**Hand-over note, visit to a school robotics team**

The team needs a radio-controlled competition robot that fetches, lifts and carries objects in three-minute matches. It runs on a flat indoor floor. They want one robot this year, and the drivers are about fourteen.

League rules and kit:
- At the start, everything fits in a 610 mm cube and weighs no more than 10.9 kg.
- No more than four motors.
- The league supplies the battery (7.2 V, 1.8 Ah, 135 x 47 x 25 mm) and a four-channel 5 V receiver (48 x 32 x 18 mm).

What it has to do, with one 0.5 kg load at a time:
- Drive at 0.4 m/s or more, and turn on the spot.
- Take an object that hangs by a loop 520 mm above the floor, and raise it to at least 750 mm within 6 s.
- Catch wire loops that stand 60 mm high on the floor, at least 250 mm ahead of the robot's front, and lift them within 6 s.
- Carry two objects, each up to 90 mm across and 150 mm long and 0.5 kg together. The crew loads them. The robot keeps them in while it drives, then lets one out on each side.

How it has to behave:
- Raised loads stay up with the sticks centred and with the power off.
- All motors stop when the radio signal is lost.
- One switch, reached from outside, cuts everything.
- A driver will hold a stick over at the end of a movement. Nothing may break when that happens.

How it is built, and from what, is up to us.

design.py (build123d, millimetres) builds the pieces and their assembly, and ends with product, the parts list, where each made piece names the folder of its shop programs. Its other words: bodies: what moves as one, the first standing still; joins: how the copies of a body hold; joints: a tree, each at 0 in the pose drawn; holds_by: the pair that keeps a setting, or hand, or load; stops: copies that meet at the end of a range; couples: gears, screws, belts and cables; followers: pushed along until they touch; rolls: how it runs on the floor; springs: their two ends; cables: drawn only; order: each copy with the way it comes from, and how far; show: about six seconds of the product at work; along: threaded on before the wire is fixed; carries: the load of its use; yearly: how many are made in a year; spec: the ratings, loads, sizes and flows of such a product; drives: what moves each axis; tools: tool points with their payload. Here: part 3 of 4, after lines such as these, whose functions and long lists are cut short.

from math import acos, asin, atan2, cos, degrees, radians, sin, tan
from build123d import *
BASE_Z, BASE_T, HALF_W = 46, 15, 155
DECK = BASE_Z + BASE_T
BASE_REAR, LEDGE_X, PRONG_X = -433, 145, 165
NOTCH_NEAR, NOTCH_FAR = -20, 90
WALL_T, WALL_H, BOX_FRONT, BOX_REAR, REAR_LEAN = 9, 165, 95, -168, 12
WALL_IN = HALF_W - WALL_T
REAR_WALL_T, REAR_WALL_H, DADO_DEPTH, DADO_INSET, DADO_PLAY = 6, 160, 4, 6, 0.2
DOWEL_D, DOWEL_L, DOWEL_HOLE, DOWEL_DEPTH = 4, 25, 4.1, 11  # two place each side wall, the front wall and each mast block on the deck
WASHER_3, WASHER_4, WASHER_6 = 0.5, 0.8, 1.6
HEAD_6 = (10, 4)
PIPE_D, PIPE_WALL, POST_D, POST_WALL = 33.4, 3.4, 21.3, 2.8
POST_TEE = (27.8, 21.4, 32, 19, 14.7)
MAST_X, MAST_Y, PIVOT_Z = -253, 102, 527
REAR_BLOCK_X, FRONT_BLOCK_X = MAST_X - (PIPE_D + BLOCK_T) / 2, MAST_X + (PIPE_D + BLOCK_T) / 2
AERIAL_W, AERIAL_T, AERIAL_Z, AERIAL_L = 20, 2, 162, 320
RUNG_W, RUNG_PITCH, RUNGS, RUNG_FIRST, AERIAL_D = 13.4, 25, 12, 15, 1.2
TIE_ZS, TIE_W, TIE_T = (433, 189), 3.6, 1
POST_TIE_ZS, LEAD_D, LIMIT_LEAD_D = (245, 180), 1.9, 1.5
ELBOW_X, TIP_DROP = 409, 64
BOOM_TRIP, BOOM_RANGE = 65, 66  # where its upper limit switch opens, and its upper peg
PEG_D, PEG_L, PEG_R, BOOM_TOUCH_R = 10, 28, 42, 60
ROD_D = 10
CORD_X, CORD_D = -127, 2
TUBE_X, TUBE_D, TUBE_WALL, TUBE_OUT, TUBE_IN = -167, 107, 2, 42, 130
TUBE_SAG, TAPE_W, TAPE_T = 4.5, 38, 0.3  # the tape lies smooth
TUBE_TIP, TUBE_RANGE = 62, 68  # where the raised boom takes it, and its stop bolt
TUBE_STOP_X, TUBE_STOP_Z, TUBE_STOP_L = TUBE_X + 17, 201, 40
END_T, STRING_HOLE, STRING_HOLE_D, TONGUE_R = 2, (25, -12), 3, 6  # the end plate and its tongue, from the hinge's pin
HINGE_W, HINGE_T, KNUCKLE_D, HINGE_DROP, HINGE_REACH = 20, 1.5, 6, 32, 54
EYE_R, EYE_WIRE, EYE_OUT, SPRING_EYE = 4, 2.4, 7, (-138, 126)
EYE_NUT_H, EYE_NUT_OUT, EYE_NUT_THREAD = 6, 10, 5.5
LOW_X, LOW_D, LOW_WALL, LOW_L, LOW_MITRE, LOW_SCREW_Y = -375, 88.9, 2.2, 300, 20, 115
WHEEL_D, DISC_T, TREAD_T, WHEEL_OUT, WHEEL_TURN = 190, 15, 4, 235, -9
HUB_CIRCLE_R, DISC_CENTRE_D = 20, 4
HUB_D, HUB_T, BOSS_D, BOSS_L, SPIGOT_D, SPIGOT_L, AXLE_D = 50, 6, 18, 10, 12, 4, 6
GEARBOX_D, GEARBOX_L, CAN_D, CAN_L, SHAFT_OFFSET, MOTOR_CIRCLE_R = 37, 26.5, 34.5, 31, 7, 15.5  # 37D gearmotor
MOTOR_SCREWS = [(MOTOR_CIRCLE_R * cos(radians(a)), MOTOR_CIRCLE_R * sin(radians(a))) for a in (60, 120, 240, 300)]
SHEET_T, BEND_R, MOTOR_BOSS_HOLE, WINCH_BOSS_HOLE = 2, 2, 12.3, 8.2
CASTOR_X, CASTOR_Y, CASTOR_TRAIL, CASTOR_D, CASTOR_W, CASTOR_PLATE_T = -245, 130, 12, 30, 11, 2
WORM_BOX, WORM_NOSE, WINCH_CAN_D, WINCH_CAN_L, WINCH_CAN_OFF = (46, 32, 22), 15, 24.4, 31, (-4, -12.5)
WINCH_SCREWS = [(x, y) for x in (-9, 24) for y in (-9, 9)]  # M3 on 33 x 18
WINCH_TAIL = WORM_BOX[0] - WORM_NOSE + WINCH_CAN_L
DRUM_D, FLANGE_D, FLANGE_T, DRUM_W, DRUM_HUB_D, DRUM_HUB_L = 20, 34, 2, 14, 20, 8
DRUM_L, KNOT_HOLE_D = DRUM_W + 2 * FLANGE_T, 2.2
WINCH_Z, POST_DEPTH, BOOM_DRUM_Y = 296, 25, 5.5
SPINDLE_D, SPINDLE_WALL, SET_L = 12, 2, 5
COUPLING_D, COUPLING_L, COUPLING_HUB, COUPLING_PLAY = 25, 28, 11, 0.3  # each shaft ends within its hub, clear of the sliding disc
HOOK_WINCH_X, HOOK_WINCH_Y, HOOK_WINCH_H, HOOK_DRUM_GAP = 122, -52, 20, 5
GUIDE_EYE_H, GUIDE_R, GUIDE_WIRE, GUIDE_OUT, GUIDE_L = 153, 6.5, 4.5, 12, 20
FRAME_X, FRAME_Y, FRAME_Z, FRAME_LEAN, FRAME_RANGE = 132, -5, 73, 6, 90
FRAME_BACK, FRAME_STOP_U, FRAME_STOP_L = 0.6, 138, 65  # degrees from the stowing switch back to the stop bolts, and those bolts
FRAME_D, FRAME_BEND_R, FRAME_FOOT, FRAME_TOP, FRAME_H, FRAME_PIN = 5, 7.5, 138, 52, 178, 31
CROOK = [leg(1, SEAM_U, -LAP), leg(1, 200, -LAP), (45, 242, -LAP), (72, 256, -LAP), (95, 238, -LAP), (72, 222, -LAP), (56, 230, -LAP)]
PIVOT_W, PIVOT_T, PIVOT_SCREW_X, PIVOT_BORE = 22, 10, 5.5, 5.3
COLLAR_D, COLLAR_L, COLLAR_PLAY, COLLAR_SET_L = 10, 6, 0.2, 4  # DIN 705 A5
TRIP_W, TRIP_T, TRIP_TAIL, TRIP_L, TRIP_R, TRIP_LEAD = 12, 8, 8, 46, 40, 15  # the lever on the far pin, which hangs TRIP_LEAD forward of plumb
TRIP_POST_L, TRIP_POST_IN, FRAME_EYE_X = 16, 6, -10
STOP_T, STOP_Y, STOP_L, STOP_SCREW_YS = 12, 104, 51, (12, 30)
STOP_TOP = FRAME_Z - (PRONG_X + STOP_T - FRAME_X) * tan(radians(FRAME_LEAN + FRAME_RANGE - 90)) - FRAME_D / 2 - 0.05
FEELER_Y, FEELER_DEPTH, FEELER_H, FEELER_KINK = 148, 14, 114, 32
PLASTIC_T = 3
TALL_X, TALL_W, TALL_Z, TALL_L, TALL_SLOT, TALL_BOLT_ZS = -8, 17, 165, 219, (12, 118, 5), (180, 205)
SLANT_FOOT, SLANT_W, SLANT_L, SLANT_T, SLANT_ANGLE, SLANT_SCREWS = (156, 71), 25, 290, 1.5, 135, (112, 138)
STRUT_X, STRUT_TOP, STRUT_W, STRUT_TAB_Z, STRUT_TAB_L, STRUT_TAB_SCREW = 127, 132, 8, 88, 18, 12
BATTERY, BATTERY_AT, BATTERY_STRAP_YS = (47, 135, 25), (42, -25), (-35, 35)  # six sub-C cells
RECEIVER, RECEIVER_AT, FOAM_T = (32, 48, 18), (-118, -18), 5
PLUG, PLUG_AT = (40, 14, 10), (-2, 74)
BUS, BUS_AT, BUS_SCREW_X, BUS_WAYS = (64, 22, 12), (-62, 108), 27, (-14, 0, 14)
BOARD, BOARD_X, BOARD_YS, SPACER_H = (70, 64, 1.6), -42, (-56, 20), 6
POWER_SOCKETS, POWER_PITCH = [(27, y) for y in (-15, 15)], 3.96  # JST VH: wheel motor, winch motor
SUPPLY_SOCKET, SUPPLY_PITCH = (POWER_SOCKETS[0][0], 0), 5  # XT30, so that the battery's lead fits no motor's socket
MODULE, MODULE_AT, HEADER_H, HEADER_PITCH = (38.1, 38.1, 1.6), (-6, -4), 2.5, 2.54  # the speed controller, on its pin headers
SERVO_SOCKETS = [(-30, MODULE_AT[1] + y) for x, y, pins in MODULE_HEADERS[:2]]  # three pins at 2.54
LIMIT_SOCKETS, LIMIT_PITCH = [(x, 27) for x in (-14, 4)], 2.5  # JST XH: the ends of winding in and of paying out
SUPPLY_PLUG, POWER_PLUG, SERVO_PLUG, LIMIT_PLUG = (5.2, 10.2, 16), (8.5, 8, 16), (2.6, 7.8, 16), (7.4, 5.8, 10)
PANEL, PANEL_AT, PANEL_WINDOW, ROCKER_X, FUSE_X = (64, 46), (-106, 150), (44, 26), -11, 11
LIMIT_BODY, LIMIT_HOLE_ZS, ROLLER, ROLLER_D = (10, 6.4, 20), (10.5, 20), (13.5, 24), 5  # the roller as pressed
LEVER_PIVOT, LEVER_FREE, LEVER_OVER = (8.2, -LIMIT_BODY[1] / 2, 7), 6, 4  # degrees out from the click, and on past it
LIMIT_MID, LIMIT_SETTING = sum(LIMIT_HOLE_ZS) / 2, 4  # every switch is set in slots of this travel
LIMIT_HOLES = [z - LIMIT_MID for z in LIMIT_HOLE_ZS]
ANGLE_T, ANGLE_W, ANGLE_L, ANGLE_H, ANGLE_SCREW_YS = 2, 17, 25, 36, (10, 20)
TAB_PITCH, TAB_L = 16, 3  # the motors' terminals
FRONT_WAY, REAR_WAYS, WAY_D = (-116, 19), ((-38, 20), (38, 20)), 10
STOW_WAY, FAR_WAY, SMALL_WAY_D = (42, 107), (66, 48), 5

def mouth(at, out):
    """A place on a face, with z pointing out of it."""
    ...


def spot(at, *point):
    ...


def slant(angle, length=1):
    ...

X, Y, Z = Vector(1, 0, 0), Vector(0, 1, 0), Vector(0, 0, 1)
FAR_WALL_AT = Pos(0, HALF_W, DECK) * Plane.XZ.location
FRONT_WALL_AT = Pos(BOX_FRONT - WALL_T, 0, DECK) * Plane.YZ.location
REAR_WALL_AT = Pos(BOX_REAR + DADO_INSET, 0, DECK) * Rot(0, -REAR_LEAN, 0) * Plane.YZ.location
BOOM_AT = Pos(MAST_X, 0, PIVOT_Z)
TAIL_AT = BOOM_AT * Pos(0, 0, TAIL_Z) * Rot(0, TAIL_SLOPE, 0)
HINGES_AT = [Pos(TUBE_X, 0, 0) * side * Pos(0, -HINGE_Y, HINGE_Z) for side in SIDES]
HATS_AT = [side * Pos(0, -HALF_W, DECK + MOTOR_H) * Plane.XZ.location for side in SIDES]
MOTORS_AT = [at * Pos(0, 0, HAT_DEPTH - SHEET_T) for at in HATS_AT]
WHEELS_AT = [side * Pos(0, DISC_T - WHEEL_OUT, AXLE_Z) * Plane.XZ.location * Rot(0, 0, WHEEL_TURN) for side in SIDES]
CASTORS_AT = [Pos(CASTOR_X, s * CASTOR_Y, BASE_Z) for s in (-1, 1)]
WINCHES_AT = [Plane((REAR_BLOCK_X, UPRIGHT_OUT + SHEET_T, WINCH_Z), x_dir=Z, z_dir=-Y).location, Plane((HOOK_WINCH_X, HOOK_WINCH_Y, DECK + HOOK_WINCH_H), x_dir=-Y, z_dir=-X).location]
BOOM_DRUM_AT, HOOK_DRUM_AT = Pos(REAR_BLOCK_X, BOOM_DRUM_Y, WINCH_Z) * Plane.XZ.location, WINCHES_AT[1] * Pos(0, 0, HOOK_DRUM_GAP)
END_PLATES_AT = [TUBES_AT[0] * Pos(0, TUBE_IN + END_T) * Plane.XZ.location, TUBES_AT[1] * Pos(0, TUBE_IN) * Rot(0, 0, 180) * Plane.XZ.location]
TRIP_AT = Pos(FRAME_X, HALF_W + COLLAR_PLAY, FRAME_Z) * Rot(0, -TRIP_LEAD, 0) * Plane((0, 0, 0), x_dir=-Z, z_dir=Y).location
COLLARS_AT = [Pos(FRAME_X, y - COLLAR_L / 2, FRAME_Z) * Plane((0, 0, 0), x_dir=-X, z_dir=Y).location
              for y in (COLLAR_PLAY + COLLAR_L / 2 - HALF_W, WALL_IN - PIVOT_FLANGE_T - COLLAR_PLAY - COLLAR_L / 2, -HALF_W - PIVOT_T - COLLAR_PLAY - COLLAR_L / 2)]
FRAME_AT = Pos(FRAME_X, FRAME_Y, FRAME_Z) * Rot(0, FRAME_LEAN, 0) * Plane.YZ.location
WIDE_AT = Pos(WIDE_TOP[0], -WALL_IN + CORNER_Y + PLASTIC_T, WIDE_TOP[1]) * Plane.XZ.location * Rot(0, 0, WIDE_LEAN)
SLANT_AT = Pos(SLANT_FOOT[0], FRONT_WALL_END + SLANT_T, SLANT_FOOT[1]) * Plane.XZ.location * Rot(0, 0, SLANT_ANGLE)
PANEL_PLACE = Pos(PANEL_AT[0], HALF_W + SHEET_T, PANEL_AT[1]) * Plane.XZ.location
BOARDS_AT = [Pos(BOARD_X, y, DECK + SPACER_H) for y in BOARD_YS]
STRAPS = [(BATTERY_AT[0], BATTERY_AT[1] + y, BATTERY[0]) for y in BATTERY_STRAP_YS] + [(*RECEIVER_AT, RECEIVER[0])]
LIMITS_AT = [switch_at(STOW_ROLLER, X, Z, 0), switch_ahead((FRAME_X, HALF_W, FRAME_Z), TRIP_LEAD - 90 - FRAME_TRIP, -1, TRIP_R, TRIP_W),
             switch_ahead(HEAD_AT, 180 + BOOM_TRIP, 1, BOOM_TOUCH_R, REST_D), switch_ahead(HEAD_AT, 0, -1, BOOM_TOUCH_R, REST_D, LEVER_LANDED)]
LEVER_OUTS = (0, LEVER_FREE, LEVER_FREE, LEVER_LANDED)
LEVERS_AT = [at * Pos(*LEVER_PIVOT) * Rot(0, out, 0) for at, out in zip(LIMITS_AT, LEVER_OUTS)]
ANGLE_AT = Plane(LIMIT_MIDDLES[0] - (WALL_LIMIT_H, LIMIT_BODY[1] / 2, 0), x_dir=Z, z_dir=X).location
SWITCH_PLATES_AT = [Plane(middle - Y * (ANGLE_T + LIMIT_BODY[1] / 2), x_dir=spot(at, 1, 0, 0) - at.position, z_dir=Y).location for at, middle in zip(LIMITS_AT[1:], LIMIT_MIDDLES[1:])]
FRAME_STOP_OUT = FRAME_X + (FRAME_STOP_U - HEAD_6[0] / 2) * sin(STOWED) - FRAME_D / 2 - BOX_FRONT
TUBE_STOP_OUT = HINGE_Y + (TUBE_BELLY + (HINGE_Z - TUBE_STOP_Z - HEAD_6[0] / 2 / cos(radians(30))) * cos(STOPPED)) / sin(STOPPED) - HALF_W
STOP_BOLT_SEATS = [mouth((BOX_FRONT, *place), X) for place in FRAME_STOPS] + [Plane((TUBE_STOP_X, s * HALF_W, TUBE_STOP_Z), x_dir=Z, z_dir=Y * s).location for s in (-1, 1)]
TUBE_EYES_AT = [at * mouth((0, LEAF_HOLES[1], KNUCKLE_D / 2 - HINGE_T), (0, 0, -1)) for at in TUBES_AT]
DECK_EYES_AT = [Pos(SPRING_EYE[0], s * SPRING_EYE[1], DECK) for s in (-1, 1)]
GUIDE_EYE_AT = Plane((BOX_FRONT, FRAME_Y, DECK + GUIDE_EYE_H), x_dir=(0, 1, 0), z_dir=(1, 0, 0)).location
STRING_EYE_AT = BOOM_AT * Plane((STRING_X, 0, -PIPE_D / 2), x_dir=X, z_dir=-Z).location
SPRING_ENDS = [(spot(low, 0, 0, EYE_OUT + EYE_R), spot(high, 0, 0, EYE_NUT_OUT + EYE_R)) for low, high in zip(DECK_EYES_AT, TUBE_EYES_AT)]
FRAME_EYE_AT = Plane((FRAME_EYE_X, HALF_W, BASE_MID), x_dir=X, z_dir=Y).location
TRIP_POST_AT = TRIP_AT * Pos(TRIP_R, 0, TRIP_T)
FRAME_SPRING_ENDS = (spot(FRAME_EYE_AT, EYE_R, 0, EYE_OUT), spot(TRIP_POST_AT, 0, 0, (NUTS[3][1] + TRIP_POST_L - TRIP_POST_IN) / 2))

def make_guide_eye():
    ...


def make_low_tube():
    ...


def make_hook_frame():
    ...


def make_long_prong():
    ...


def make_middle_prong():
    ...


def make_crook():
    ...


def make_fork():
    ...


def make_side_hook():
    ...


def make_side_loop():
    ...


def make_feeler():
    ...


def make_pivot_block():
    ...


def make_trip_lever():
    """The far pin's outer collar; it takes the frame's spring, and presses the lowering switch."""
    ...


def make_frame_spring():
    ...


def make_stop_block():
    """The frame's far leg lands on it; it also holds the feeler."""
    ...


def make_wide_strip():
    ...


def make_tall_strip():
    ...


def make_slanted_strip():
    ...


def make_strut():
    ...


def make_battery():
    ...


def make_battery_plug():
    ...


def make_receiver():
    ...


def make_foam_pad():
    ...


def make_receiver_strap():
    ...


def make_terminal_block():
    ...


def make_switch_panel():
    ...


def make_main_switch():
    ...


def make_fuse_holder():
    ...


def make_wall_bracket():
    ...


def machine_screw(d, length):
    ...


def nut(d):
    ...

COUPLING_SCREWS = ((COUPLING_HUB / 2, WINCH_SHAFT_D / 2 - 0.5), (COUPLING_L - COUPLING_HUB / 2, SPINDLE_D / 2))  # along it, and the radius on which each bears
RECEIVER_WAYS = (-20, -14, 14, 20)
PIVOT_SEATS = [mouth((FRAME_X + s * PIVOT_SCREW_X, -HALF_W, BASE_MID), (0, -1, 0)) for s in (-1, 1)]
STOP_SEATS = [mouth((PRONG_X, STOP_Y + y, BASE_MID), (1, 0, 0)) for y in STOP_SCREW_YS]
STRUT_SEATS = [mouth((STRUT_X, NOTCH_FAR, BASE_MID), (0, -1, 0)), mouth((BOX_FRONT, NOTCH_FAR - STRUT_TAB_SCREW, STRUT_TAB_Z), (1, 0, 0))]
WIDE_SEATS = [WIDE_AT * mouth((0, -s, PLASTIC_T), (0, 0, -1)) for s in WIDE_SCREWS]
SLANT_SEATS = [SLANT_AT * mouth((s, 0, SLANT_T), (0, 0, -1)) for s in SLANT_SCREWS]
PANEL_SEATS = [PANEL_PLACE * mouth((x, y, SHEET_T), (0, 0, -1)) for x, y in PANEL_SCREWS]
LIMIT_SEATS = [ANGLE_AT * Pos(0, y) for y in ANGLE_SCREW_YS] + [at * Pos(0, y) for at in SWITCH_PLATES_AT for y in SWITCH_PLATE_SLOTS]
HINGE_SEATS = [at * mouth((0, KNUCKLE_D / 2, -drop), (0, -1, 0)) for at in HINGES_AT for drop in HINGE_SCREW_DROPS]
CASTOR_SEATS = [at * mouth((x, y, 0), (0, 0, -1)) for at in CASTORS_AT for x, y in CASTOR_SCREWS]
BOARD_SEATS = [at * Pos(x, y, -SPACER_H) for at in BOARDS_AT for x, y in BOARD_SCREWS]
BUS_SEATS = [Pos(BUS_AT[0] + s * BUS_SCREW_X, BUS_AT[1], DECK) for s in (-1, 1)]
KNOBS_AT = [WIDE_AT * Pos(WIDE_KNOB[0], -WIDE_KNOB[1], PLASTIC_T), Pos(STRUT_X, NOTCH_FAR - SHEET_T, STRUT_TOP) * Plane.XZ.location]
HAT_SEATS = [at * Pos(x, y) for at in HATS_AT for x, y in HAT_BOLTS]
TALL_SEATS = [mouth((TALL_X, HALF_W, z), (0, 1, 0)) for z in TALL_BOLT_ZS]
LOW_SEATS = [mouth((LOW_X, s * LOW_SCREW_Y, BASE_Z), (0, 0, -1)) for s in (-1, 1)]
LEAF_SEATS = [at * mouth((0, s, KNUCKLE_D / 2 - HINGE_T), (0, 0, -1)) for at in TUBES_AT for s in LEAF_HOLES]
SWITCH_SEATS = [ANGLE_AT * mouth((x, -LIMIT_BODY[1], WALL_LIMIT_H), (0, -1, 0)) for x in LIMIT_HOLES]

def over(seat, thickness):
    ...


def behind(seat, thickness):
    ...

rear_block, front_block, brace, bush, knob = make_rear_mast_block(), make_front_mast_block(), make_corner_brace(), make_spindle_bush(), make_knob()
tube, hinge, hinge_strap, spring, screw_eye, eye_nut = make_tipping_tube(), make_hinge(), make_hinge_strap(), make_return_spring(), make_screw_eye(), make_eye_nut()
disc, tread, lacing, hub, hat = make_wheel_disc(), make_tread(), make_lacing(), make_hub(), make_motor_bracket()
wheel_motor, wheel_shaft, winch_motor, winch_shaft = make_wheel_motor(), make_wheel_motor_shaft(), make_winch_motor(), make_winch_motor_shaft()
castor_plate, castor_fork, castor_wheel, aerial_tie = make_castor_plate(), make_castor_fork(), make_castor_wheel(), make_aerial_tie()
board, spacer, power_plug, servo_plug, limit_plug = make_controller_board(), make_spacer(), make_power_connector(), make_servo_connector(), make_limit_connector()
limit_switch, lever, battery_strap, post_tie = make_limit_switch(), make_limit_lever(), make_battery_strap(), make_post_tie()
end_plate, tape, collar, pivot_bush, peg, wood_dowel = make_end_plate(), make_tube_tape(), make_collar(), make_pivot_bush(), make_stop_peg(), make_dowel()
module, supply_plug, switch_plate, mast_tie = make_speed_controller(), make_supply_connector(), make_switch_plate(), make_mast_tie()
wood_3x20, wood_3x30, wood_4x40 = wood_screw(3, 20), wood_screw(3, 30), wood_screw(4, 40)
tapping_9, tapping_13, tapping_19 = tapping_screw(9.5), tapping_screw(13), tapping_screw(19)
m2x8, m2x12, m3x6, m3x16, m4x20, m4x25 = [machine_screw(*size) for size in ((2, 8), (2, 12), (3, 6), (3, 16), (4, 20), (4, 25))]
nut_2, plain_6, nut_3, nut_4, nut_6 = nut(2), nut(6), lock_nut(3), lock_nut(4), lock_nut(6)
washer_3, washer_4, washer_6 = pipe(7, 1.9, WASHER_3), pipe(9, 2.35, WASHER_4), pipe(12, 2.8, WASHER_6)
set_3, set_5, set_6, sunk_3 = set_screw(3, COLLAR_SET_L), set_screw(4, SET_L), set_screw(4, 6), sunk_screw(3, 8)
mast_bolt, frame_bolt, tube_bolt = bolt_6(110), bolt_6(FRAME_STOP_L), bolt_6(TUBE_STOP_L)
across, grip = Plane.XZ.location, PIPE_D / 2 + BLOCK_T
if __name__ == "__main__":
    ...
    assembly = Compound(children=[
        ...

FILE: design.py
        *[over(seat, HINGE_T) * m3x16 for seat in HINGE_SEATS],  # Hinge screw
        *[behind(seat, WALL_T) * washer_3 for seat in HINGE_SEATS],  # Hinge washer
        *[behind(seat, WALL_T + WASHER_3) * nut_3 for seat in HINGE_SEATS],  # Hinge nut
        *[behind(seat, HINGE_T + TUBE_WALL) * sunk_3 for seat in LEAF_SEATS],  # Tube screw
        *[at * eye_nut for at in TUBE_EYES_AT],  # Eye nut
        *[seat * nut_3 for seat in LEAF_SEATS[::2]],  # Tube nut
        *[at * screw_eye for at in (*DECK_EYES_AT, FRAME_EYE_AT, STRING_EYE_AT)],  # Screw eye
        GUIDE_EYE_AT * make_guide_eye(),  # Guide eye-1
        behind(GUIDE_EYE_AT, WALL_T) * washer_6,  # Guide washer-1
        behind(GUIDE_EYE_AT, WALL_T + WASHER_6) * nut_6,  # Guide nut-1
        *[mouth(low, high - low) * Pos(0, 0, EYE_WIRE / 2) * spring for low, high in SPRING_ENDS],  # Return spring
        Pos(LOW_X, 0, DECK + LOW_D / 2) * make_low_tube(),  # Low tube-1
        *[seat * m4x25 for seat in LOW_SEATS],  # Low tube screw
        *[behind(seat, BASE_T + LOW_WALL + 0.15) * nut_4 for seat in LOW_SEATS],  # Low tube nut

        *[at * hat for at in HATS_AT],  # Motor bracket
        *[at * wheel_motor for at in MOTORS_AT],  # Wheel motor
        *[at * Pos(0, -SHAFT_OFFSET) * Rot(0, 0, WHEEL_TURN) * wheel_shaft for at in MOTORS_AT],  # Wheel motor shaft
        *[at * Pos(x, y, SHEET_T) * m3x6 for at in MOTORS_AT for x, y in MOTOR_SCREWS],  # Motor screw
        *[over(seat, SHEET_T) * m4x20 for seat in HAT_SEATS],  # Bracket bolt
        *[behind(seat, WALL_T) * washer_4 for seat in HAT_SEATS],  # Bracket washer
        *[behind(seat, WALL_T + WASHER_4) * nut_4 for seat in HAT_SEATS],  # Bracket nut
        *[at * hub for at in WHEELS_AT],  # Hub
        *[at * mouth((0, AXLE_D / 2 - 0.5 + 6, -HUB_T - BOSS_L / 2), (0, 1, 0)) * set_6 for at in WHEELS_AT],  # Hub set screw
        *[at * disc for at in WHEELS_AT],  # Wheel disc
        *[at * tread for at in WHEELS_AT],  # Tread
        *[at * lacing for at in WHEELS_AT],  # Lacing
        *[at * Rot(0, 0, 90 * k) * Pos(HUB_CIRCLE_R, 0, DISC_T) * m4x20 for at in WHEELS_AT for k in range(4)],  # Wheel screw
        *[at * castor_plate for at in CASTORS_AT],  # Castor plate
        *[at * castor_fork for at in CASTORS_AT],  # Castor fork
        *[at * Pos(-CASTOR_TRAIL, 0, CASTOR_D / 2 - BASE_Z) * castor_wheel for at in CASTORS_AT],  # Castor wheel
        *[over(seat, CASTOR_PLATE_T) * tapping_13 for seat in CASTOR_SEATS],  # Castor screw

        FRAME_AT * make_hook_frame(),  # Hook frame-1
        FRAME_AT * make_long_prong(),  # Long prong-1
        FRAME_AT * make_middle_prong(),  # Middle prong-1
        FRAME_AT * make_crook(),  # Crook-1
        FRAME_AT * make_fork(),  # Fork-1
        FRAME_AT * make_side_hook(),  # Side hook-1
        FRAME_AT * make_side_loop(),  # Side loop-1
        Pos(FRAME_X, -HALF_W, FRAME_Z) * across * make_pivot_block(),  # Pivot block-1
        *[over(seat, PIVOT_T) * wood_3x30 for seat in PIVOT_SEATS],  # Pivot screw
        *[at * pivot_bush for at in (mouth((FRAME_X, WALL_IN, FRAME_Z), Y), mouth((BOX_FRONT, HOOK_WINCH_Y, DECK + HOOK_WINCH_H), -X))],  # Pivot bush
        *[at * collar for at in COLLARS_AT],  # Collar
        *[at * mouth((0, FRAME_D / 2 + COLLAR_SET_L, COLLAR_L / 2), (0, 1, 0)) * set_3 for at in COLLARS_AT],  # Collar set screw
        TRIP_AT * make_trip_lever(),  # Trip lever-1
        TRIP_AT * mouth((-FRAME_D / 2 - SET_L, 0, TRIP_T / 2), (-1, 0, 0)) * set_5,  # Lever set screw-1
        over(TRIP_POST_AT, TRIP_POST_L - TRIP_POST_IN) * m3x16,  # Spring post-1
        TRIP_POST_AT * nut(3),  # Post nut-1
        mouth(FRAME_SPRING_ENDS[0], FRAME_SPRING_ENDS[1] - FRAME_SPRING_ENDS[0]) * Pos(0, 0, EYE_WIRE / 2) * make_frame_spring(),  # Frame spring-1
        Pos(PRONG_X, STOP_Y, BASE_Z) * Plane.YZ.location * make_stop_block(),  # Stop block-1
        *[over(seat, STOP_T) * wood_3x30 for seat in STOP_SEATS],  # Stop screw
        Pos(PRONG_X + STOP_T / 2, FEELER_Y, STOP_TOP) * make_feeler(),  # Feeler-1

        WIDE_AT * make_wide_strip(),  # Wide strip-1
        Pos(TALL_X, HALF_W + PLASTIC_T, TALL_Z) * across * make_tall_strip(),  # Tall strip-1
        SLANT_AT * make_slanted_strip(),  # Slanted strip-1
        Pos(STRUT_X, NOTCH_FAR, STRUT_TOP) * across * make_strut(),  # Strut-1
        *[over(seat, t) * tapping_13 for seats, t in ((WIDE_SEATS, PLASTIC_T), (SLANT_SEATS, SLANT_T), (STRUT_SEATS[:1], SHEET_T)) for seat in seats],  # Strip screw
        over(STRUT_SEATS[1], SHEET_T) * tapping_9,  # Tab screw-1
        *[over(seat, PLASTIC_T + WASHER_4) * m4x20 for seat in TALL_SEATS],  # Strip bolt
        *[place(seat, t) * washer_4 for place, t in ((over, PLASTIC_T), (behind, WALL_T)) for seat in TALL_SEATS],  # Strip washer
        *[behind(seat, WALL_T + WASHER_4) * nut_4 for seat in TALL_SEATS],  # Strip nut
        KNOBS_AT[0] * knob,  # White knob-1
        KNOBS_AT[1] * knob,  # Blue knob-1
        behind(KNOBS_AT[0], PLASTIC_T) * machine_screw(4, 12),  # White knob screw-1
        behind(KNOBS_AT[1], SHEET_T) * machine_screw(4, 10),  # Blue knob screw-1

        Pos(*BATTERY_AT, DECK) * make_battery(),  # Battery-1
        *[Pos(x, y, DECK) * battery_strap for x, y, w in STRAPS[:2]],  # Battery strap
        Pos(*PLUG_AT, DECK) * make_battery_plug(),  # Battery plug-1
        Pos(*RECEIVER_AT, DECK) * make_foam_pad(),  # Foam pad-1
        Pos(*RECEIVER_AT, DECK + FOAM_T) * make_receiver(),  # Receiver-1
        Pos(*RECEIVER_AT, DECK) * make_receiver_strap(),  # Receiver strap-1
        Pos(*BUS_AT, DECK) * make_terminal_block(),  # Terminal block-1
        *[over(seat, 4) * tapping_13 for seat in BUS_SEATS],  # Terminal screw
        *[seat * spacer for seat in BOARD_SEATS],  # Spacer
        *[at * board for at in BOARDS_AT],  # Controller board
        *[at * Pos(*MODULE_AT, BOARD[2]) * module for at in BOARDS_AT],  # Speed controller
        *[over(seat, SPACER_H + BOARD[2]) * tapping_19 for seat in BOARD_SEATS],  # Board screw
        *[at * Pos(*SUPPLY_SOCKET, BOARD[2]) * supply_plug for at in BOARDS_AT],  # Supply connector
        *[at * Pos(*p, BOARD[2]) * power_plug for at in BOARDS_AT for p in POWER_SOCKETS],  # Power connector
        *[at * Pos(*p, BOARD[2]) * servo_plug for at in BOARDS_AT for p in SERVO_SOCKETS],  # Servo connector
        *[at * Pos(*p, BOARD[2]) * limit_plug for at in BOARDS_AT for p in LIMIT_SOCKETS],  # Limit connector
        PANEL_PLACE * make_switch_panel(),  # Switch panel-1
        PANEL_PLACE * Pos(ROCKER_X, 0) * make_main_switch(),  # Main switch-1
        PANEL_PLACE * Pos(FUSE_X, 0) * make_fuse_holder(),  # Fuse holder-1
        *[over(seat, SHEET_T) * tapping_9 for seat in PANEL_SEATS],  # Panel screw
        ANGLE_AT * make_wall_bracket(),  # Wall bracket-1
        *[at * switch_plate for at in SWITCH_PLATES_AT],  # Switch plate
        *[at * Pos(0, y, ANGLE_T + LIMIT_BODY[1]) * m2x8 for at in SWITCH_PLATES_AT for y in LIMIT_HOLES],  # Switch plate screw
        *[at * limit_switch for at in LIMITS_AT],  # Limit switch
        *[at * lever for at in LEVERS_AT],  # Limit lever
        *[seat * m2x12 for seat in SWITCH_SEATS],  # Switch screw
        *[behind(seat, LIMIT_BODY[1] + ANGLE_T) * nut_2 for seat in SWITCH_SEATS],  # Switch nut
        *[over(seat, ANGLE_T) * tapping_9 for seat in LIMIT_SEATS],  # Limit screw
        *[over(seat, FRAME_STOP_OUT - HEAD_6[1]) * frame_bolt for seat in STOP_BOLT_SEATS[:2]],  # Frame stop bolt
        *[over(seat, TUBE_STOP_OUT - HEAD_6[1]) * tube_bolt for seat in STOP_BOLT_SEATS[2:]],  # Tube stop bolt
        *[over(seat, WASHER_6) * plain_6 for seat in STOP_BOLT_SEATS],  # Setting nut
        *[place(seat, t) * washer_6 for seat in STOP_BOLT_SEATS for place, t in ((over, 0), (behind, WALL_T))],  # Stop washer
        *[behind(seat, WALL_T + WASHER_6) * nut_6 for seat in STOP_BOLT_SEATS],  # Stop nut
    ])


# ---------------------------------------------------------------- the product

def copies(name, *numbers):
    return [f"{name}-{n}" for n in numbers]


def made(name, material, finish):
    return {name: {"folder": name.lower().replace(" ", "_"), "material": material, "finish": finish}}


def standard(size, *names):
    return {name: {"bought": size} for name in names}


def tapped(d, pitch, start, end):
    return {"male": False, "d": d, "pitch": pitch, "from": list(start), "to": list(end)}


RED, WHITE, PLY, ALUMINIUM, SHEET, STEEL = "#c4200f paint", "#f3f0e7 plastic", "plywood", "aluminium 6061-T6", "aluminium 5052-H32", "mild steel S235"
WHEEL_MOTOR = "37D gear motor 100:1, 7.2 V, 55 rpm, stall 2.2 N m at 3.3 A, with suppression capacitor"
WINCH_MOTOR = "worm gear motor 150:1, self-locking, 7.2 V, 50 rpm, stall 1.3 N m at 2.8 A, with suppression capacitor"
CASTOR, HINGE, LIMIT = "swivel castor 30 mm, 46 high, 20 kg", "strap hinge 20 x 54, steel", "subminiature limit switch 5 A, sprung roller lever"
WIRES = ("Long prong", "Middle prong", "Crook", "Fork", "Side hook", "Side loop")

pieces = {}
for name in ("Base plate", "Near wall", "Far wall", "Front wall", "Rear wall", "Upright", "Wheel disc"):
    pieces |= made(name, PLY, RED)
for name in ("Corner block", "End block", "Rear mast block", "Front mast block"):
    pieces |= made(name, "pine", RED)
for name in ("Mast", "Pivot stub", "Boom pipe", "Tail pipe", "Winch post", "Spindle bush", "Boom key", "Tipping tube", "Low tube", "Stop block"):
    pieces |= made(name, "PVC", WHITE)
for name in ("Torque tube", "Rest pin", "Spindle", "Boom drum", "Hub", "Trip lever"):
    pieces |= made(name, ALUMINIUM, "aluminium")
for name in ("Motor bracket", "Motor plate", "Switch panel", "Slanted strip"):
    pieces |= made(name, SHEET, "aluminium")
pieces |= made("Winch bracket", SHEET, "black paint") | made("Switch plate", STEEL, "zinc steel") | made("Wall bracket", STEEL, "black paint")
for name in ("Hook frame", "Feeler", *WIRES):
    pieces |= made(name, "structural steel S355", "zinc steel")
for name in ("Wide strip", "Tall strip"):
    pieces |= made(name, "PC", "clear")
pieces |= made("Corner brace", STEEL, "zinc steel") | made("Hook drum", ALUMINIUM, "black paint")
pieces |= made("Pivot block", "acetal (POM)", "black plastic") | made("Pivot bush", "PVC", "dark grey plastic") | made("End plate", "PVC", "#cdb48c plastic")
pieces |= made("Tail rod", ALUMINIUM, "#f3f0e7 paint") | made("Strut", SHEET, "#f3f0e7 paint") | made("Aerial strip", "acrylic", "#7f8fb5 plastic")
pieces |= made("Tread", "rubber NR", "black rubber") | made("Foam pad", "foam", "dark grey foam") | made("Controller board", "FR4", "green")
for name in ("Return spring", "Frame spring"):
    pieces |= made(name, "stainless steel 304", "stainless steel")
pieces |= {
    "White knob": {"folder": "knob", "material": "acetal (POM)", "finish": "#efe4c4 plastic"},
    "Blue knob": {"folder": "knob", "material": "acetal (POM)", "finish": "#a9c0e0 plastic"},
    "Mast tee": {"bought": "PVC tee 1 inch, schedule 40", "material": "PVC", "finish": WHITE, "grams": 65},

    "Boom tee": {"bought": "PVC tee 1 inch, schedule 40", "material": "PVC", "finish": WHITE, "grams": 65},
    "Elbow": {"bought": "PVC elbow 1 inch, schedule 40", "material": "PVC", "finish": WHITE, "grams": 52},
    "Tip tee": {"bought": "PVC tee 3/4 inch, schedule 40", "material": "PVC", "finish": WHITE, "grams": 38},
    "Post tee": {"bought": "PVC tee 1/2 inch, schedule 40", "material": "PVC", "finish": WHITE, "grams": 28},
    "Wheel motor": {"bought": WHEEL_MOTOR, "material": "steel", "finish": "zinc steel", "grams": 195, "threads": [tapped(3, 0.5, (*p, 0), (*p, -6)) for p in MOTOR_SCREWS]},
    "Wheel motor shaft": {"bought": WHEEL_MOTOR, "material": "steel", "finish": "steel", "grams": 7},
    "Winch motor": {"bought": WINCH_MOTOR, "material": "steel", "finish": "blackened steel", "grams": 158, "threads": [tapped(3, 0.5, (*p, 0), (*p, -6)) for p in WINCH_SCREWS]},
    "Winch motor shaft": {"bought": WINCH_MOTOR, "material": "steel", "finish": "steel", "grams": 6},
    "Coupling": {"bought": "Oldham coupling 25 x 28, bores 6 and 12, 3 N m, 1.5 mm out of line", "material": "aluminium", "finish": "aluminium", "grams": 27,
                 "threads": [tapped(4, 0.7, (0, COUPLING_D / 2, z), (0, r, z)) for z, r in COUPLING_SCREWS]},
    "Collar": {"bought": "set collar DIN 705 A5", "material": "steel", "finish": "blackened steel", "grams": 2.6, "threads": [tapped(3, 0.5, (0, COLLAR_D / 2, COLLAR_L / 2), (0, FRAME_D / 2, COLLAR_L / 2))]},
    "Dowel": {"bought": f"beech dowel {DOWEL_D} x {DOWEL_L}", "material": "beech", "finish": "beech", "grams": 0.2},
    "Stop peg": {"bought": f"beech dowel {PEG_D} x {PEG_L}", "material": "beech", "finish": "beech", "grams": 1.6},
    "Tube tape": {"bought": f"cloth tape {TAPE_W} wide", "material": "fabric", "finish": "#cdb48c fabric", "grams": 1.5, "flexible": True},
    "Castor plate": {"bought": CASTOR, "material": "steel", "finish": "blackened steel", "grams": 20},
    "Castor fork": {"bought": CASTOR, "material": "steel", "finish": "zinc steel", "grams": 20},
    "Castor wheel": {"bought": CASTOR, "material": "PP", "finish": "black plastic", "grams": 8},
    "Hinge": {"bought": HINGE, "material": "steel", "finish": RED, "grams": 9},
    "Hinge strap": {"bought": HINGE, "material": "steel", "finish": RED, "grams": 13},
    "Lacing": {"bought": "braided nylon cord 2.4 mm, 1.8 m", "material": "cord", "finish": "#eadfcf cord", "grams": 6},
    "Lashing": {"bought": "nylon twine 2.4 mm, 3.3 m", "material": "cord", "finish": "#f1ead8 cord", "grams": 11, "flexible": True},
    "Aerial": {"bought": "aerial wire 1.2 mm, insulated", "material": "copper", "finish": "black plastic", "grams": 2, "flexible": True},
    "Aerial tie": {"bought": "cable tie 3.6 x 150", "material": "PA6", "finish": WHITE, "grams": 1, "flexible": True},
    "Mast tie": {"bought": "cable tie 3.6 x 140", "material": "PA6", "finish": WHITE, "grams": 1, "flexible": True},
    "Post tie": {"bought": "cable tie 3.6 x 100", "material": "PA6", "finish": WHITE, "grams": 1, "flexible": True},
    "Guide eye": {"bought": "collar eye bolt M6 x 20", "material": "steel", "finish": "zinc steel", "grams": 11, "threads": [{"male": True, "d": 6, "pitch": 1, "from": [0, 0, 0], "to": [0, 0, -GUIDE_L]}]},
    "Screw eye": {"bought": "screw eye 3 x 9", "material": "steel", "finish": "zinc steel", "grams": 2, "threads": [{"male": True, "d": 3, "pitch": -1.35, "from": [0, 0, 0], "to": [0, 0, -WALL_T]}]},
    "Eye nut": {"bought": "eye nut M3", "material": "steel", "finish": "zinc steel", "grams": 2.5, "threads": [tapped(3, 0.5, (0, 0, 0), (0, 0, EYE_NUT_THREAD))]},
    "Tube screw": {"bought": "countersunk socket screw DIN 7991 M3 x 8", "material": "steel", "finish": "zinc steel", "grams": 0.5, "threads": [{"male": True, "d": 3, "pitch": 0.5, "from": [0, 0, -1.5], "to": [0, 0, -8]}]},
    "Tube stop bolt": {"bought": f"ISO4017 M6x{TUBE_STOP_L}", "finish": RED},
    "Speed controller": {"bought": "dual RC speed controller, reversing, 6 to 18 V, 2 x 5 A, with failsafe, current and heat cut-out and 5 V output", "material": "FR4", "finish": "black plastic", "grams": 20},
    "Battery": {"bought": "NiCd battery pack 7.2 V 1.8 Ah, six sub-C cells", "finish": "#e0c020 plastic", "grams": 320},
    "Battery strap": {"bought": "hook-and-loop strap 16 x 200", "material": "fabric", "finish": "black fabric", "grams": 3},
    "Receiver strap": {"bought": "hook-and-loop strap 16 x 160", "material": "fabric", "finish": "black fabric", "grams": 2},
    "Battery plug": {"bought": "Tamiya plug and socket, polarised, 15 A", "material": "PA6", "finish": WHITE, "grams": 6},
    "Receiver": {"bought": "radio receiver, 4 channels, 75 MHz, 5 V", "finish": "black plastic", "grams": 30},
    "Terminal block": {"bought": "terminal block, 2 poles x 3 ways, 20 A", "material": "PA6", "finish": "black plastic", "grams": 28},
    "Spacer": {"bought": "nylon spacer 6 x 3.2 x 6", "material": "PA6", "finish": WHITE, "grams": 0.2},
    "Supply connector": {"bought": "XT30 header and plug, 2 pins, polarised, 15 A", "material": "PA6", "finish": "#e0c020 plastic", "grams": 1.8},
    "Power connector": {"bought": "JST VH header and plug, 2 pins, 10 A", "material": "PA6", "finish": WHITE, "grams": 1.5},
    "Servo connector": {"bought": "servo header and plug, 3 pins at 2.54", "material": "PA6", "finish": "black plastic", "grams": 0.7},
    "Limit connector": {"bought": "JST XH header and plug, 2 pins", "material": "PA6", "finish": WHITE, "grams": 0.5},
    "Main switch": {"bought": "rocker switch 16 A, snap-in", "material": "PA6", "finish": "black plastic", "grams": 5},
    "Fuse holder": {"bought": "fuse holder 5 x 20, snap-in, with slow fuse 10 A", "material": "PA6", "finish": "black plastic", "grams": 7},
    "Limit switch": {"bought": LIMIT, "material": "PBT-GF30", "finish": "black plastic", "grams": 2},
    "Limit lever": {"bought": LIMIT, "material": "steel", "finish": "steel", "grams": 0.5},
}
pieces |= standard("WOOD 3x30", "Wall screw", "Front screw", "Pivot screw", "Stop screw") | standard("WOOD 3x20", "Brace screw") | standard("WOOD 4x40", "Block screw", "Upright screw")
pieces |= standard("TAPPING 2.9x9.5", "Tab screw", "Panel screw", "Limit screw") | standard("TAPPING 2.9x19", "Board screw")
pieces |= standard("TAPPING 2.9x13", "Winch foot screw", "Motor plate screw", "Castor screw", "Strip screw", "Terminal screw")
# Set screws, eye nuts, and the screws that go into motors, hubs and the limit switches' nuts and plates, are fitted with thread locker
pieces |= standard("ISO7045 M2x12", "Switch screw") | standard("ISO7045 M3x6", "Winch screw", "Motor screw") | standard("ISO7045 M2x8", "Switch plate screw")
pieces |= standard("ISO7045 M3x16", "Hinge screw", "Spring post") | standard("ISO7045 M4x10", "Blue knob screw") | standard("ISO7045 M4x12", "White knob screw")
pieces |= standard("ISO7045 M4x20", "Bracket bolt", "Strip bolt", "Wheel screw") | standard("ISO7045 M4x25", "Low tube screw")
pieces |= standard(f"ISO4026 M4x{SET_L}", "Drum set screw", "Lever set screw") | standard("ISO4026 M4x6", "Hub set screw", "Coupling set screw") | standard(f"ISO4026 M3x{COLLAR_SET_L}", "Collar set screw")
pieces |= standard("ISO4017 M6x110", "Mast bolt") | standard(f"ISO4017 M6x{FRAME_STOP_L}", "Frame stop bolt")
pieces |= standard("ISO4032 M2", "Switch nut") | standard("ISO4032 M3", "Post nut") | standard("ISO4032 M6", "Setting nut") | standard("ISO10511 M3", "Tube nut", "Hinge nut")
pieces |= standard("ISO10511 M4", "Low tube nut", "Bracket nut", "Strip nut") | standard("ISO7040 M6", "Mast nut", "Stop nut", "Guide nut")
pieces |= standard("ISO7089 M3", "Hinge washer") | standard("ISO7089 M4", "Bracket washer", "Strip washer") | standard("ISO7089 M6", "Mast washer", "Stop washer", "Guide washer")


ENDS = (("near", 1, -1), ("far", 2, 1))
CORD_R = (DRUM_D + CORD_D) / 2
BOOM_RATIO, HOOK_RATIO = 11, 11.6  # drum turns for one turn of the link: the cord's mean lever over CORD_R
BOOM_TURNS, HOOK_TURNS = 3.25, 5.25  # on the drums as drawn; the boom's takes 2 more, the hook's pays out 2.9


def lead(d, colour, *way):
    """An electric lead, which stays on the chassis."""
    return {"d": d, "finish": colour + " plastic", "through": [["chassis", Vector(p), Vector(heading).normalized()] for p, heading in way]}


def twin(d, colours, pins, spread, *way):
    """Two cores side by side, from terminals that lie spread either side of the first point to the pins of a plug, which lie pins either side of the last.
    A point's third entry is the way in which the cores lie flat there."""
    side, before, cores = spread.normalized(), Vector(way[0][1]), []
    for k, (p, heading, *flat) in enumerate(way):
        heading = Vector(heading).normalized()
        side, before = side - (before + heading) * side.dot(heading) / (1 + before.dot(heading)), heading
        if flat:
            side = flat[0] if side.dot(flat[0]) > 0 else -flat[0]
        cores.append((Vector(p), spread if k == 0 else (pins if side.dot(pins) > 0 else -pins) if k == len(way) - 1 else side * (d / 2 + 0.1), heading))
    return [lead(d, colour, *[(p + aside * s, heading) for p, aside, heading in cores]) for colour, s in zip(colours, (1, -1))]


def limit_leads(n, *way):
    """From a limit switch's outer tabs to its socket: the hook frame's on the near board, the boom's on the far one."""
    at, tail = LIMITS_AT[n], spot(LIMITS_AT[n], -6.5, -LIMIT_BODY[1] / 2, LIMIT_MID)
    return twin(LIMIT_LEAD_D, ("yellow", "yellow"), X * LIMIT_PITCH / 2, normal(at) * 8, (tail, spot(at, -1, 0, 0) - at.position), *way, (socket(n // 2, LIMIT_SOCKETS[n % 2], LIMIT_PLUG), -Z))


def down_the_mast(aside):
    """The way of the boom's limit leads: under the far mast's ties, over its front block and through a window of the rear wall."""
    x, y = MAST_X + aside * (LIMIT_LEAD_D + 0.2), MAST_Y + (PIPE_D + LIMIT_LEAD_D) / 2 + 0.2
    return *[((x, y, z), -Z, X) for z in TIE_ZS], ((x + 20, y + 2, 163 + 2 * aside), X), ((-196, 100, 156 + 2 * aside), (1, -1, -0.2)), ((-160, 72, 146 + 2 * aside), (1, -0.4, -0.3))


def arch(start, end, top):
    """Up from one terminal and down into another."""
    start, end = Vector(start), Vector(end)
    middle = (start + end) / 2
    return (start, Z), ((middle.X, middle.Y, top), Vector(end.X - start.X, end.Y - start.Y)), (end, -Z)


def cord(*way):
    return {"d": CORD_D, "finish": "#eadfcf cord", "through": [[body, Vector(p), Vector(heading).normalized()] for body, p, heading in way]}


def taut(a, start, b, end):
    return cord((a, start, end - start), (b, end, end - start))


def on_drum(at, turns):
    """Where the cord lies so many turns from the knot in the flange."""
    return spot(at, *slant(-90 - 360 * turns, CORD_R + 0.1) + Z * (DRUM_L - FLANGE_T - 1.2 - (CORD_D + 0.2) * turns))


def wound(body, at, turns):
    return cord(*[(body, on_drum(at, k / 4), spot(at, *slant(180 - 90 * k)) - at.position) for k in range(int(4 * turns) + 1)])


def socket(board, place, plug, aside=0):
    return spot(BOARDS_AT[board], place[0], place[1] + aside, BOARD[2] + plug[2])


def terminal(way, pole):
    return Vector(BUS_AT[0] + BUS_WAYS[way], BUS_AT[1] + pole * BUS[1] / 4, DECK + BUS[2] + 2)


def plug_end(end, pole):
    return Vector(PLUG_AT[0] + end * PLUG[0] / 2, PLUG_AT[1] - pole * PLUG[1] / 4, DECK + PLUG[2] / 2)


def put(names, way=Z, travel=60):
    return {"put": [names] if isinstance(names, str) else names, "from": Vector(way), "travel": travel}


def laid(names, how):
    return {"put": names, "in_place": how}


def group(name, first, *steps):
    return {"group": name, "steps": [{"put": [first] if isinstance(first, str) else first}, *steps]}


def span(name, first, last):
    return copies(name, *range(first, last + 1))


def normal(at):
    return spot(at, 0, 0, 1) - at.position


def stop_bolt(bolt, n, out):
    """Nut and washer go on the bolt before it goes through its wall."""
    return (group(f"stop {n}", bolt, put(f"Setting nut-{n}", -out), put(f"Stop washer-{2 * n - 1}", -out)), put(f"@stop {n}", out),
            put(f"Stop washer-{2 * n}", -out), put(f"Stop nut-{n}", -out))


TAIL_KNOT, GUIDE = spot(TAIL_AT, CORD_X, 0, -ROD_D / 2), spot(GUIDE_EYE_AT, 0, 0, GUIDE_OUT)
FRAME_KNOT = spot(FRAME_AT, 0, FRAME_H - FRAME_D / 2, 0)
BOOM_FEED, HOOK_FEED = on_drum(BOOM_DRUM_AT, BOOM_TURNS), on_drum(HOOK_DRUM_AT, HOOK_TURNS)
WAY_OUT = [spot(REAR_WALL_AT, *way, REAR_WALL_T / 2) for way in REAR_WAYS]
WAY_FRONT, WAY_STOW, WAY_FAR = spot(FRONT_WALL_AT, *FRONT_WAY, WALL_T / 2), spot(FRONT_WALL_AT, *STOW_WAY, WALL_T / 2), spot(FAR_WALL_AT, *FAR_WAY, WALL_T / 2)
WINCH_TAILS = [spot(at, WINCH_TAIL + TAB_L, *WINCH_CAN_OFF) for at in WINCHES_AT]
WHEEL_TAILS = [spot(at, 0, 0, -GEARBOX_L - CAN_L - TAB_L) for at in MOTORS_AT]
STRING_EYE = spot(STRING_EYE_AT, 0, 0, EYE_OUT)
STRING_ENDS = [spot(at, *STRING_HOLE, z) for at, z in zip(END_PLATES_AT, (-CORD_D / 2, END_T + CORD_D / 2))]
RECEIVER_OUT = [Vector(RECEIVER_AT[0] + RECEIVER[0] / 2 + 8, RECEIVER_AT[1] + y, DECK + FOAM_T + RECEIVER[2] / 2) for y in RECEIVER_WAYS]
SERVO_IN = [socket(board, place, SERVO_PLUG) for board in (0, 1) for place in SERVO_SOCKETS]
FUSE_TABS, SWITCH_TABS = [[spot(PANEL_PLACE, x, s * 4, depth) for s in (-1, 1)] for x, depth in ((FUSE_X, 32), (ROCKER_X, 19))]
INWARD, TABS = normal(REAR_WALL_AT), X * TAB_PITCH / 2
MOTOR_LEAD = (LEAD_D, ("red", "black"), Y * POWER_PITCH / 2)
LIMITS = (("stow limit", "Hook frame-1"), ("lower limit", "Trip lever-1"), ("raise limit", "Rest pin-1"), ("rest limit", "Rest pin-1"))
DOWELLED = ("Near wall-1", "Far wall-1", "Front wall-1", "Rear mast block-1", "Rear mast block-2", "Front mast block-1", "Front mast block-2")

product = {
    "name": "Pipe-boom competition robot",
    "yearly": 1,
    "pieces": pieces,
    "bodies": {
        "chassis": ["Base plate-1"],
        **{f"{end} wheel": [f"{name}-{n}" for name in ("Wheel motor shaft", "Hub", "Hub set screw", "Wheel disc", "Tread", "Lacing")] + span("Wheel screw", 4 * n - 3, 4 * n) for end, n, s in ENDS},
        **{f"{end} castor": [f"Castor fork-{n}"] for end, n, s in ENDS},
        **{f"{end} castor wheel": [f"Castor wheel-{n}"] for end, n, s in ENDS},
        "boom": ["Boom tee-1", "Pivot stub-1", "Pivot stub-2", "Boom pipe-1", "Elbow-1", "Tip tee-1", "Torque tube-1", "Boom key-1", "Rest pin-1", "Tail rod-1", "Tail pipe-1", "Lashing-1", "Screw eye-4"],
        "boom drum": ["Winch motor shaft-1", "Coupling-1", *span("Coupling set screw", 1, 2), "Spindle-1", "Boom drum-1", "Drum set screw-1"],
        **{f"{end} tube": [f"{name}-{n}" for name in ("Tipping tube", "End plate", "Tube tape", "Hinge strap", "Tube nut", "Eye nut")] + span("Tube screw", 2 * n - 1, 2 * n) for end, n, s in ENDS},
        "hook frame": [f"{name}-1" for name in ("Hook frame", *WIRES, "Trip lever", "Lever set screw", "Spring post", "Post nut")] + span("Collar", 1, 3) + span("Collar set screw", 1, 3),
        "hook drum": ["Winch motor shaft-2", "Hook drum-1", "Drum set screw-2"],
        **{name: [f"Limit lever-{n}"] for n, (name, striker) in enumerate(LIMITS, 1)},
    },
    "joins": [
        # wood glue
        *[[f"{name}-1", "Base plate-1", "glue"] for name in ("Near wall", "Far wall", "Front wall")],
        ["Rear wall-1", "Near wall-1", "glue"], ["Rear wall-1", "Far wall-1", "glue"], ["Front wall-1", "Near wall-1", "glue"],
        ["Corner block-1", "Near wall-1", "glue"], ["Corner block-1", "Front wall-1", "glue"], ["End block-1", "Front wall-1", "glue"],
        *[[f"Dowel-{n}", name, "glue"] for k, part in enumerate(DOWELLED) for n in (2 * k + 1, 2 * k + 2) for name in ("Base plate-1", part)],
        *[[f"Stop peg-{n}", "Upright-1", "glue"] for n in (1, 2)],
        # solvent cement
        *[[f"{a}-{n}", f"{b}-{n}", "glue"] for a, b in (("Mast", "Mast tee"), ("Winch post", "Post tee"), ("Spindle bush", "Post tee"), ("End plate", "Tipping tube")) for n in (1, 2)],
        *[[name, "Boom tee-1", "glue"] for name in ("Pivot stub-1", "Pivot stub-2", "Boom pipe-1")],
        ["Boom pipe-1", "Elbow-1", "glue"], ["Tip tee-1", "Elbow-1", "glue"], ["Boom key-1", "Boom pipe-1", "glue"],
        # epoxy
        *[[f"Winch post-{n}", f"Rear mast block-{n}", "glue"] for n in (1, 2)],
        ["Torque tube-1", "Pivot stub-2", "glue"], ["Rest pin-1", "Torque tube-1", "glue"], ["Pivot bush-1", "Far wall-1", "glue"], ["Pivot bush-2", "Front wall-1", "glue"],
        ["Tail rod-1", "Tail pipe-1", "glue"], ["Feeler-1", "Stop block-1", "glue"],
        # contact cement
        *[[f"Tread-{n}", f"Wheel disc-{n}", "glue"] for n in (1, 2)], ["Foam pad-1", "Base plate-1", "glue"],
        # the tape's own adhesive
        *[[f"Tube tape-{n}", f"Tipping tube-{n}", "glue"] for n in (1, 2)],
        # TIG, with a 2 mm bead on both sides: along the 18 to 28 mm laps of four wires, and round the two crossings each of the long prong and the fork
        *[[f"{name}-1", "Hook frame-1", "weld"] for name in WIRES],
        ["Lashing-1", "Boom pipe-1", "tie"], ["Lashing-1", "Tail rod-1", "tie"], ["Aerial-1", "Aerial strip-1", "tie"],
        *[[f"Lacing-{n}", f"Wheel disc-{n}", "tie"] for n in (1, 2)],
        *[[f"Aerial tie-{n}", name, "tie"] for name in ("Mast-1", "Aerial strip-1") for n in (1, 2)],
        *[[f"{tie}-{n}", name, "tie"] for tie, name in (("Mast tie", "Mast-2"), ("Post tie", "Winch post-2")) for n in (1, 2)],
        *[[f"Battery strap-{n}", name, "tie"] for name in ("Battery-1", "Base plate-1") for n in (1, 2)],
        ["Receiver strap-1", "Receiver-1", "tie"], ["Receiver strap-1", "Base plate-1", "tie"],
        ["Main switch-1", "Switch panel-1", "snap"], ["Fuse holder-1", "Switch panel-1", "snap"],
        *[[f"{name}-{each * (n - 1) + k + 1}", f"Controller board-{n}", "solder"] for name, each in (("Speed controller", 1), ("Supply connector", 1), ("Power connector", 2), ("Servo connector", 2), ("Limit connector", 2)) for n in (1, 2) for k in range(each)],
    ],
    "joints": [
        *[{"name": f"{end} wheel", "type": "hinge", "on": "chassis", "moves": f"{end} wheel", "at": spot(MOTORS_AT[n - 1], 0, -SHAFT_OFFSET, 0), "axis": Y} for end, n, s in ENDS],
        *[{"name": f"{end} castor", "type": "hinge", "on": "chassis", "moves": f"{end} castor", "at": spot(CASTORS_AT[n - 1], 0, 0, -6), "axis": Z} for end, n, s in ENDS],
        *[{"name": f"{end} castor wheel", "type": "hinge", "on": f"{end} castor", "moves": f"{end} castor wheel",
           "at": spot(CASTORS_AT[n - 1], -CASTOR_TRAIL, 0, CASTOR_D / 2 - BASE_Z), "axis": Y} for end, n, s in ENDS],
        {"name": "boom", "type": "hinge", "on": "chassis", "moves": "boom", "at": BOOM_AT.position, "axis": -Y, "range": [0, BOOM_RANGE]},
        {"name": "boom drum", "type": "hinge", "on": "chassis", "moves": "boom drum", "at": BOOM_DRUM_AT.position, "axis": -Y, "holds_by": ["Winch motor-1", "Winch motor shaft-1"]},
        *[{"name": f"{end} tube", "type": "hinge", "on": "chassis", "moves": f"{end} tube", "at": HINGES_AT[n - 1].position, "axis": X * -s, "range": [0, TUBE_RANGE]} for end, n, s in ENDS],
        {"name": "hook frame", "type": "hinge", "on": "chassis", "moves": "hook frame", "at": FRAME_AT.position, "axis": Y, "range": [-FRAME_BACK, FRAME_RANGE]},
        {"name": "hook drum", "type": "hinge", "on": "chassis", "moves": "hook drum", "at": HOOK_DRUM_AT.position, "axis": X, "holds_by": ["Winch motor-2", "Winch motor shaft-2"]},
        *[{"name": name, "type": "hinge", "on": "chassis", "moves": name, "at": at.position, "axis": spot(at, 0, 1, 0) - at.position, "range": [-LEVER_OVER - out, LEVER_FREE - out]}
          for (name, striker), at, out in zip(LIMITS, LEVERS_AT, LEVER_OUTS)],
    ],
    "followers": [{"joint": name, "between": [f"Limit lever-{n}", striker], "toward": 1} for n, (name, striker) in enumerate(LIMITS, 1)],
    # A cord's lever changes along the stroke, so these are mean ratios: the tubes lag by up to 3 degrees at mid stroke. A cord only pulls, and weight or a spring returns the link
    "couples": [
        {"follows": "boom drum", "drive": "boom", "ratio": BOOM_RATIO, "cable": True},
        *[{"follows": f"{end} tube", "drive": "boom", "ratio": TUBE_TIP / BOOM_RANGE, "cable": True} for end, n, s in ENDS],
        {"follows": "hook drum", "drive": "hook frame", "ratio": HOOK_RATIO, "cable": True},
    ],
    "stops": [
        *[{"joint": "boom", "at": at, "between": ["Rest pin-1", f"Stop peg-{n}"]} for n, at in ((1, 0), (2, BOOM_RANGE))],
        *[{"joint": f"{end} tube", "at": TUBE_RANGE, "between": [f"Tipping tube-{n}", f"Tube stop bolt-{n}"]} for end, n, s in ENDS],
        *[{"joint": "hook frame", "at": -FRAME_BACK, "between": ["Hook frame-1", f"Frame stop bolt-{n}"]} for n in (1, 2)],
        {"joint": "hook frame", "at": FRAME_RANGE, "between": ["Hook frame-1", "Stop block-1"]},
    ],
    "springs": [
        *[{"copy": f"Return spring-{n}", "from": ["chassis", SPRING_ENDS[n - 1][0]], "to": [f"{end} tube", SPRING_ENDS[n - 1][1]]} for end, n, s in ENDS],
        {"copy": "Frame spring-1", "from": ["chassis", FRAME_SPRING_ENDS[0]], "to": ["hook frame", FRAME_SPRING_ENDS[1]]},
    ],
    "rolls": {"along": X, "wheels": [[f"{end} wheel", f"Tread-{n}"] for end, n, s in ENDS] + [[f"{end} castor wheel", f"Castor wheel-{n}"] for end, n, s in ENDS]},
    # A winch motor gives 0.5 N m running and 1.3 at stall. The ratings hold at the cord's shortest lever, 94 on the boom and 95 on the hook frame,
    # less a tenth for the boom's bearings and 30% for the hook cord's eye; speeds are without load.
    # Each winch's worm locks itself and is its brake: boom and hook frame stay where they are at neutral, and with the main switch off.
    "drives": [
        *[{"joint": f"{end} wheel", "by": [f"Wheel motor-{n}", f"Wheel motor shaft-{n}"], "rated": 1.0, "peak": 2.2, "speed": 330} for end, n, s in ENDS],
        {"joint": "boom", "by": ["Winch motor-1", "Winch motor shaft-1"], "rated": 3.8, "peak": 10, "speed": 27, "brake": True},
        {"joint": "hook frame", "by": ["Winch motor-2", "Winch motor shaft-2"], "rated": 3.0, "peak": 7.5, "speed": 26, "brake": True},
    ],
    "tools": [{"on": "Tip tee-1", "at": spot(BOOM_AT, ELBOW_X, 0, -TIP_DROP), "payload_kg": 0.5}, {"on": "Crook-1", "at": spot(FRAME_AT, *CROOK[1]), "payload_kg": 0.5}],
    # 7.2 V rail: battery, plug, 10 A slow fuse, main switch (the stop), terminal block, both boards; 5 A at work, 12.2 A with all four motors stalled, on 1.3 mm2.
    # Each board carries one bought speed controller, which needs no programming and stops its motors at neutral and when the pulses fail. There are no encoders.
    # 5 V rail: the near controller's output feeds the receiver, 0.1 A; the far board's servo leads have no red core.
    # Near board: channel 1, near wheel; channel 3, hook winch, with the stow and lower switches. Far board: channel 2, far wheel; channel 4, boom winch, with the raise and rest switches.
    # Each motor has a resettable fuse on its board: a wheel's holds 1.5 A and trips at 2.8 (stall 3.3), a winch's holds 1.25 A and trips at 2.5 (stall 2.8); two cores of 0.5 mm2 to each.
    # A winch's two limit switches are closed until pressed and lie in its motor's current, on cores of 0.34 mm2; a diode across each lets the winch back off it.
    "cables": [
        *[lead(2.6, colour, ((BATTERY_AT[0] - 6 * pole, BATTERY_AT[1] + BATTERY[1] / 2, DECK + BATTERY[2] / 2), Y), (plug_end(1, pole), -X)) for colour, pole in (("red", 1), ("black", -1))],
        lead(2.6, "red", (plug_end(-1, 1), -X), ((-62, 70, 100), (-0.4, 0, 1)), (FUSE_TABS[0], Y)),
        lead(2.6, "red", (FUSE_TABS[1], -Y), ((PANEL_AT[0], 110, PANEL_AT[1] + 4), -X), (SWITCH_TABS[1], Y)),
        lead(2.6, "red", (SWITCH_TABS[0], -Y), ((-108, 116, 122), (0.6, 0, -1)), (terminal(0, 1), -Z)),
        lead(2.6, "black", (plug_end(-1, -1), -X), ((-36, 78, 82), Z), ((-42, 90, 98), (-0.4, 1, 0)), (terminal(2, -1), -Z)),
        *[lead(2.6, colour, *arch(terminal(way, pole), socket(board, SUPPLY_SOCKET, SUPPLY_PLUG, pole * SUPPLY_PITCH / 2), top))
          for board, colour, way, pole, top in ((0, "red", 1, 1, 158), (0, "black", 0, -1, 148), (1, "red", 2, 1, 126), (1, "black", 1, -1, 116))],
        *twin(*MOTOR_LEAD, TABS, (WHEEL_TAILS[0], Y), ((-6, -100, 106), (-0.2, 1, 0.1)), (socket(0, POWER_SOCKETS[0], POWER_PLUG), -Z)),
        *twin(*MOTOR_LEAD, TABS, (WHEEL_TAILS[1], -Y), ((10, 60, 112), -Y), ((2, 20, 110), (-0.5, -1, 0)), (socket(1, POWER_SOCKETS[0], POWER_PLUG), -Z)),
        *twin(*MOTOR_LEAD, Z * TAB_PITCH / 2, (WINCH_TAILS[1], -Y), ((118, WAY_FRONT.Y - 11, 78), (-1, 0, 0)), (WAY_FRONT, -X), ((40, -104, 98), (-1, 0.6, 0.5)),
              ((2, -58, 108), (-0.8, 1, 0)), (socket(0, POWER_SOCKETS[1], POWER_PLUG), -Z)),
        *twin(*MOTOR_LEAD, TABS, (WINCH_TAILS[0], Z), (WINCH_TAILS[0] + (0, -16, 14), -Y), ((REAR_BLOCK_X + 2, 146, WINCH_Z + 42), (0, -0.4, -1)), ((REAR_BLOCK_X - 6, 122, WINCH_Z + 23), (-0.3, -1, -0.2)),
              *[((REAR_BLOCK_X - 17, MAST_Y, WINCH_Z - drop), -Z, Y) for drop in (0, POST_TEE[2])], *[((REAR_BLOCK_X - (POST_D + LEAD_D) / 2 - 0.1, MAST_Y, z), -Z, Y) for z in POST_TIE_ZS],
              ((REAR_BLOCK_X - 12, 60, 160), -Y), ((REAR_BLOCK_X - 8, 36, 130), -Z), ((MAST_X, 38, 76), X), (WAY_OUT[1], INWARD), ((-100, 34, 104), (1, 0, 0.2)),
              ((-38, 34, 108), X), (socket(1, POWER_SOCKETS[1], POWER_PLUG), -Z)),
        *limit_leads(0, ((106, 88, 174), (-0.4, 0, 1)), ((104, 76, 186), -Y), ((108, 48, 178), (-0.3, -0.6, -1)), (WAY_STOW, -X), ((20, 0, 150), (-1, -0.5, -0.5)), ((-44, -26, 112), (-1, -0.2, -0.8))),
        *limit_leads(1, ((71, 165, 103), (-0.4, 0, 1)), (WAY_FAR, -Y), ((34, 104, 112), (-0.4, -1, 0)), ((22, 10, 122), (-0.4, -1, 0)), ((-24, -26, 104), (-1, -0.2, -0.6))),
        *limit_leads(2, ((MAST_X + 14, 174, 449), (1, -0.6, -0.4)), ((MAST_X + 18, 158, 448), -Y), ((MAST_X + 4, 130, 448), (-0.5, -1, -0.2)), *down_the_mast(-1), ((-76, 52, 112), (1, -0.2, -0.6))),
        *limit_leads(3, ((MAST_X + 66, 168, 491), (-0.4, -1, 0)), ((MAST_X + 40, 148, 499), (-1, -0.3, 0)), ((MAST_X + 8, 128, 472), (-0.3, -0.3, -1)), *down_the_mast(1), ((-58, 54, 116), (1, -0.2, -0.6))),
        # each servo lead is a flat cable of three cores
        *[lead(2, "white", (start, X), (start + (11, 0, 14), Z), (((start.X + 11 + end.X) / 2, (start.Y + end.Y) / 2, 104), (end.X - start.X - 11, end.Y - start.Y, 0)), (end, -Z))
          for start, end in zip(RECEIVER_OUT, SERVO_IN)],
        lead(AERIAL_D, "black", ((RECEIVER_AT[0] - RECEIVER[0] / 2, WAY_OUT[0].Y, 78), -X), (WAY_OUT[0], -INWARD), ((-215, -36, 125), Z), ((-224, -66, 160), -Y), ((-232, -112, 154), (-0.5, -1, 0)),
             ((MAST_X + RUNG_W / 2, -MAST_Y - PIPE_D / 2 + AERIAL_D / 2, AERIAL_Z), Z)),
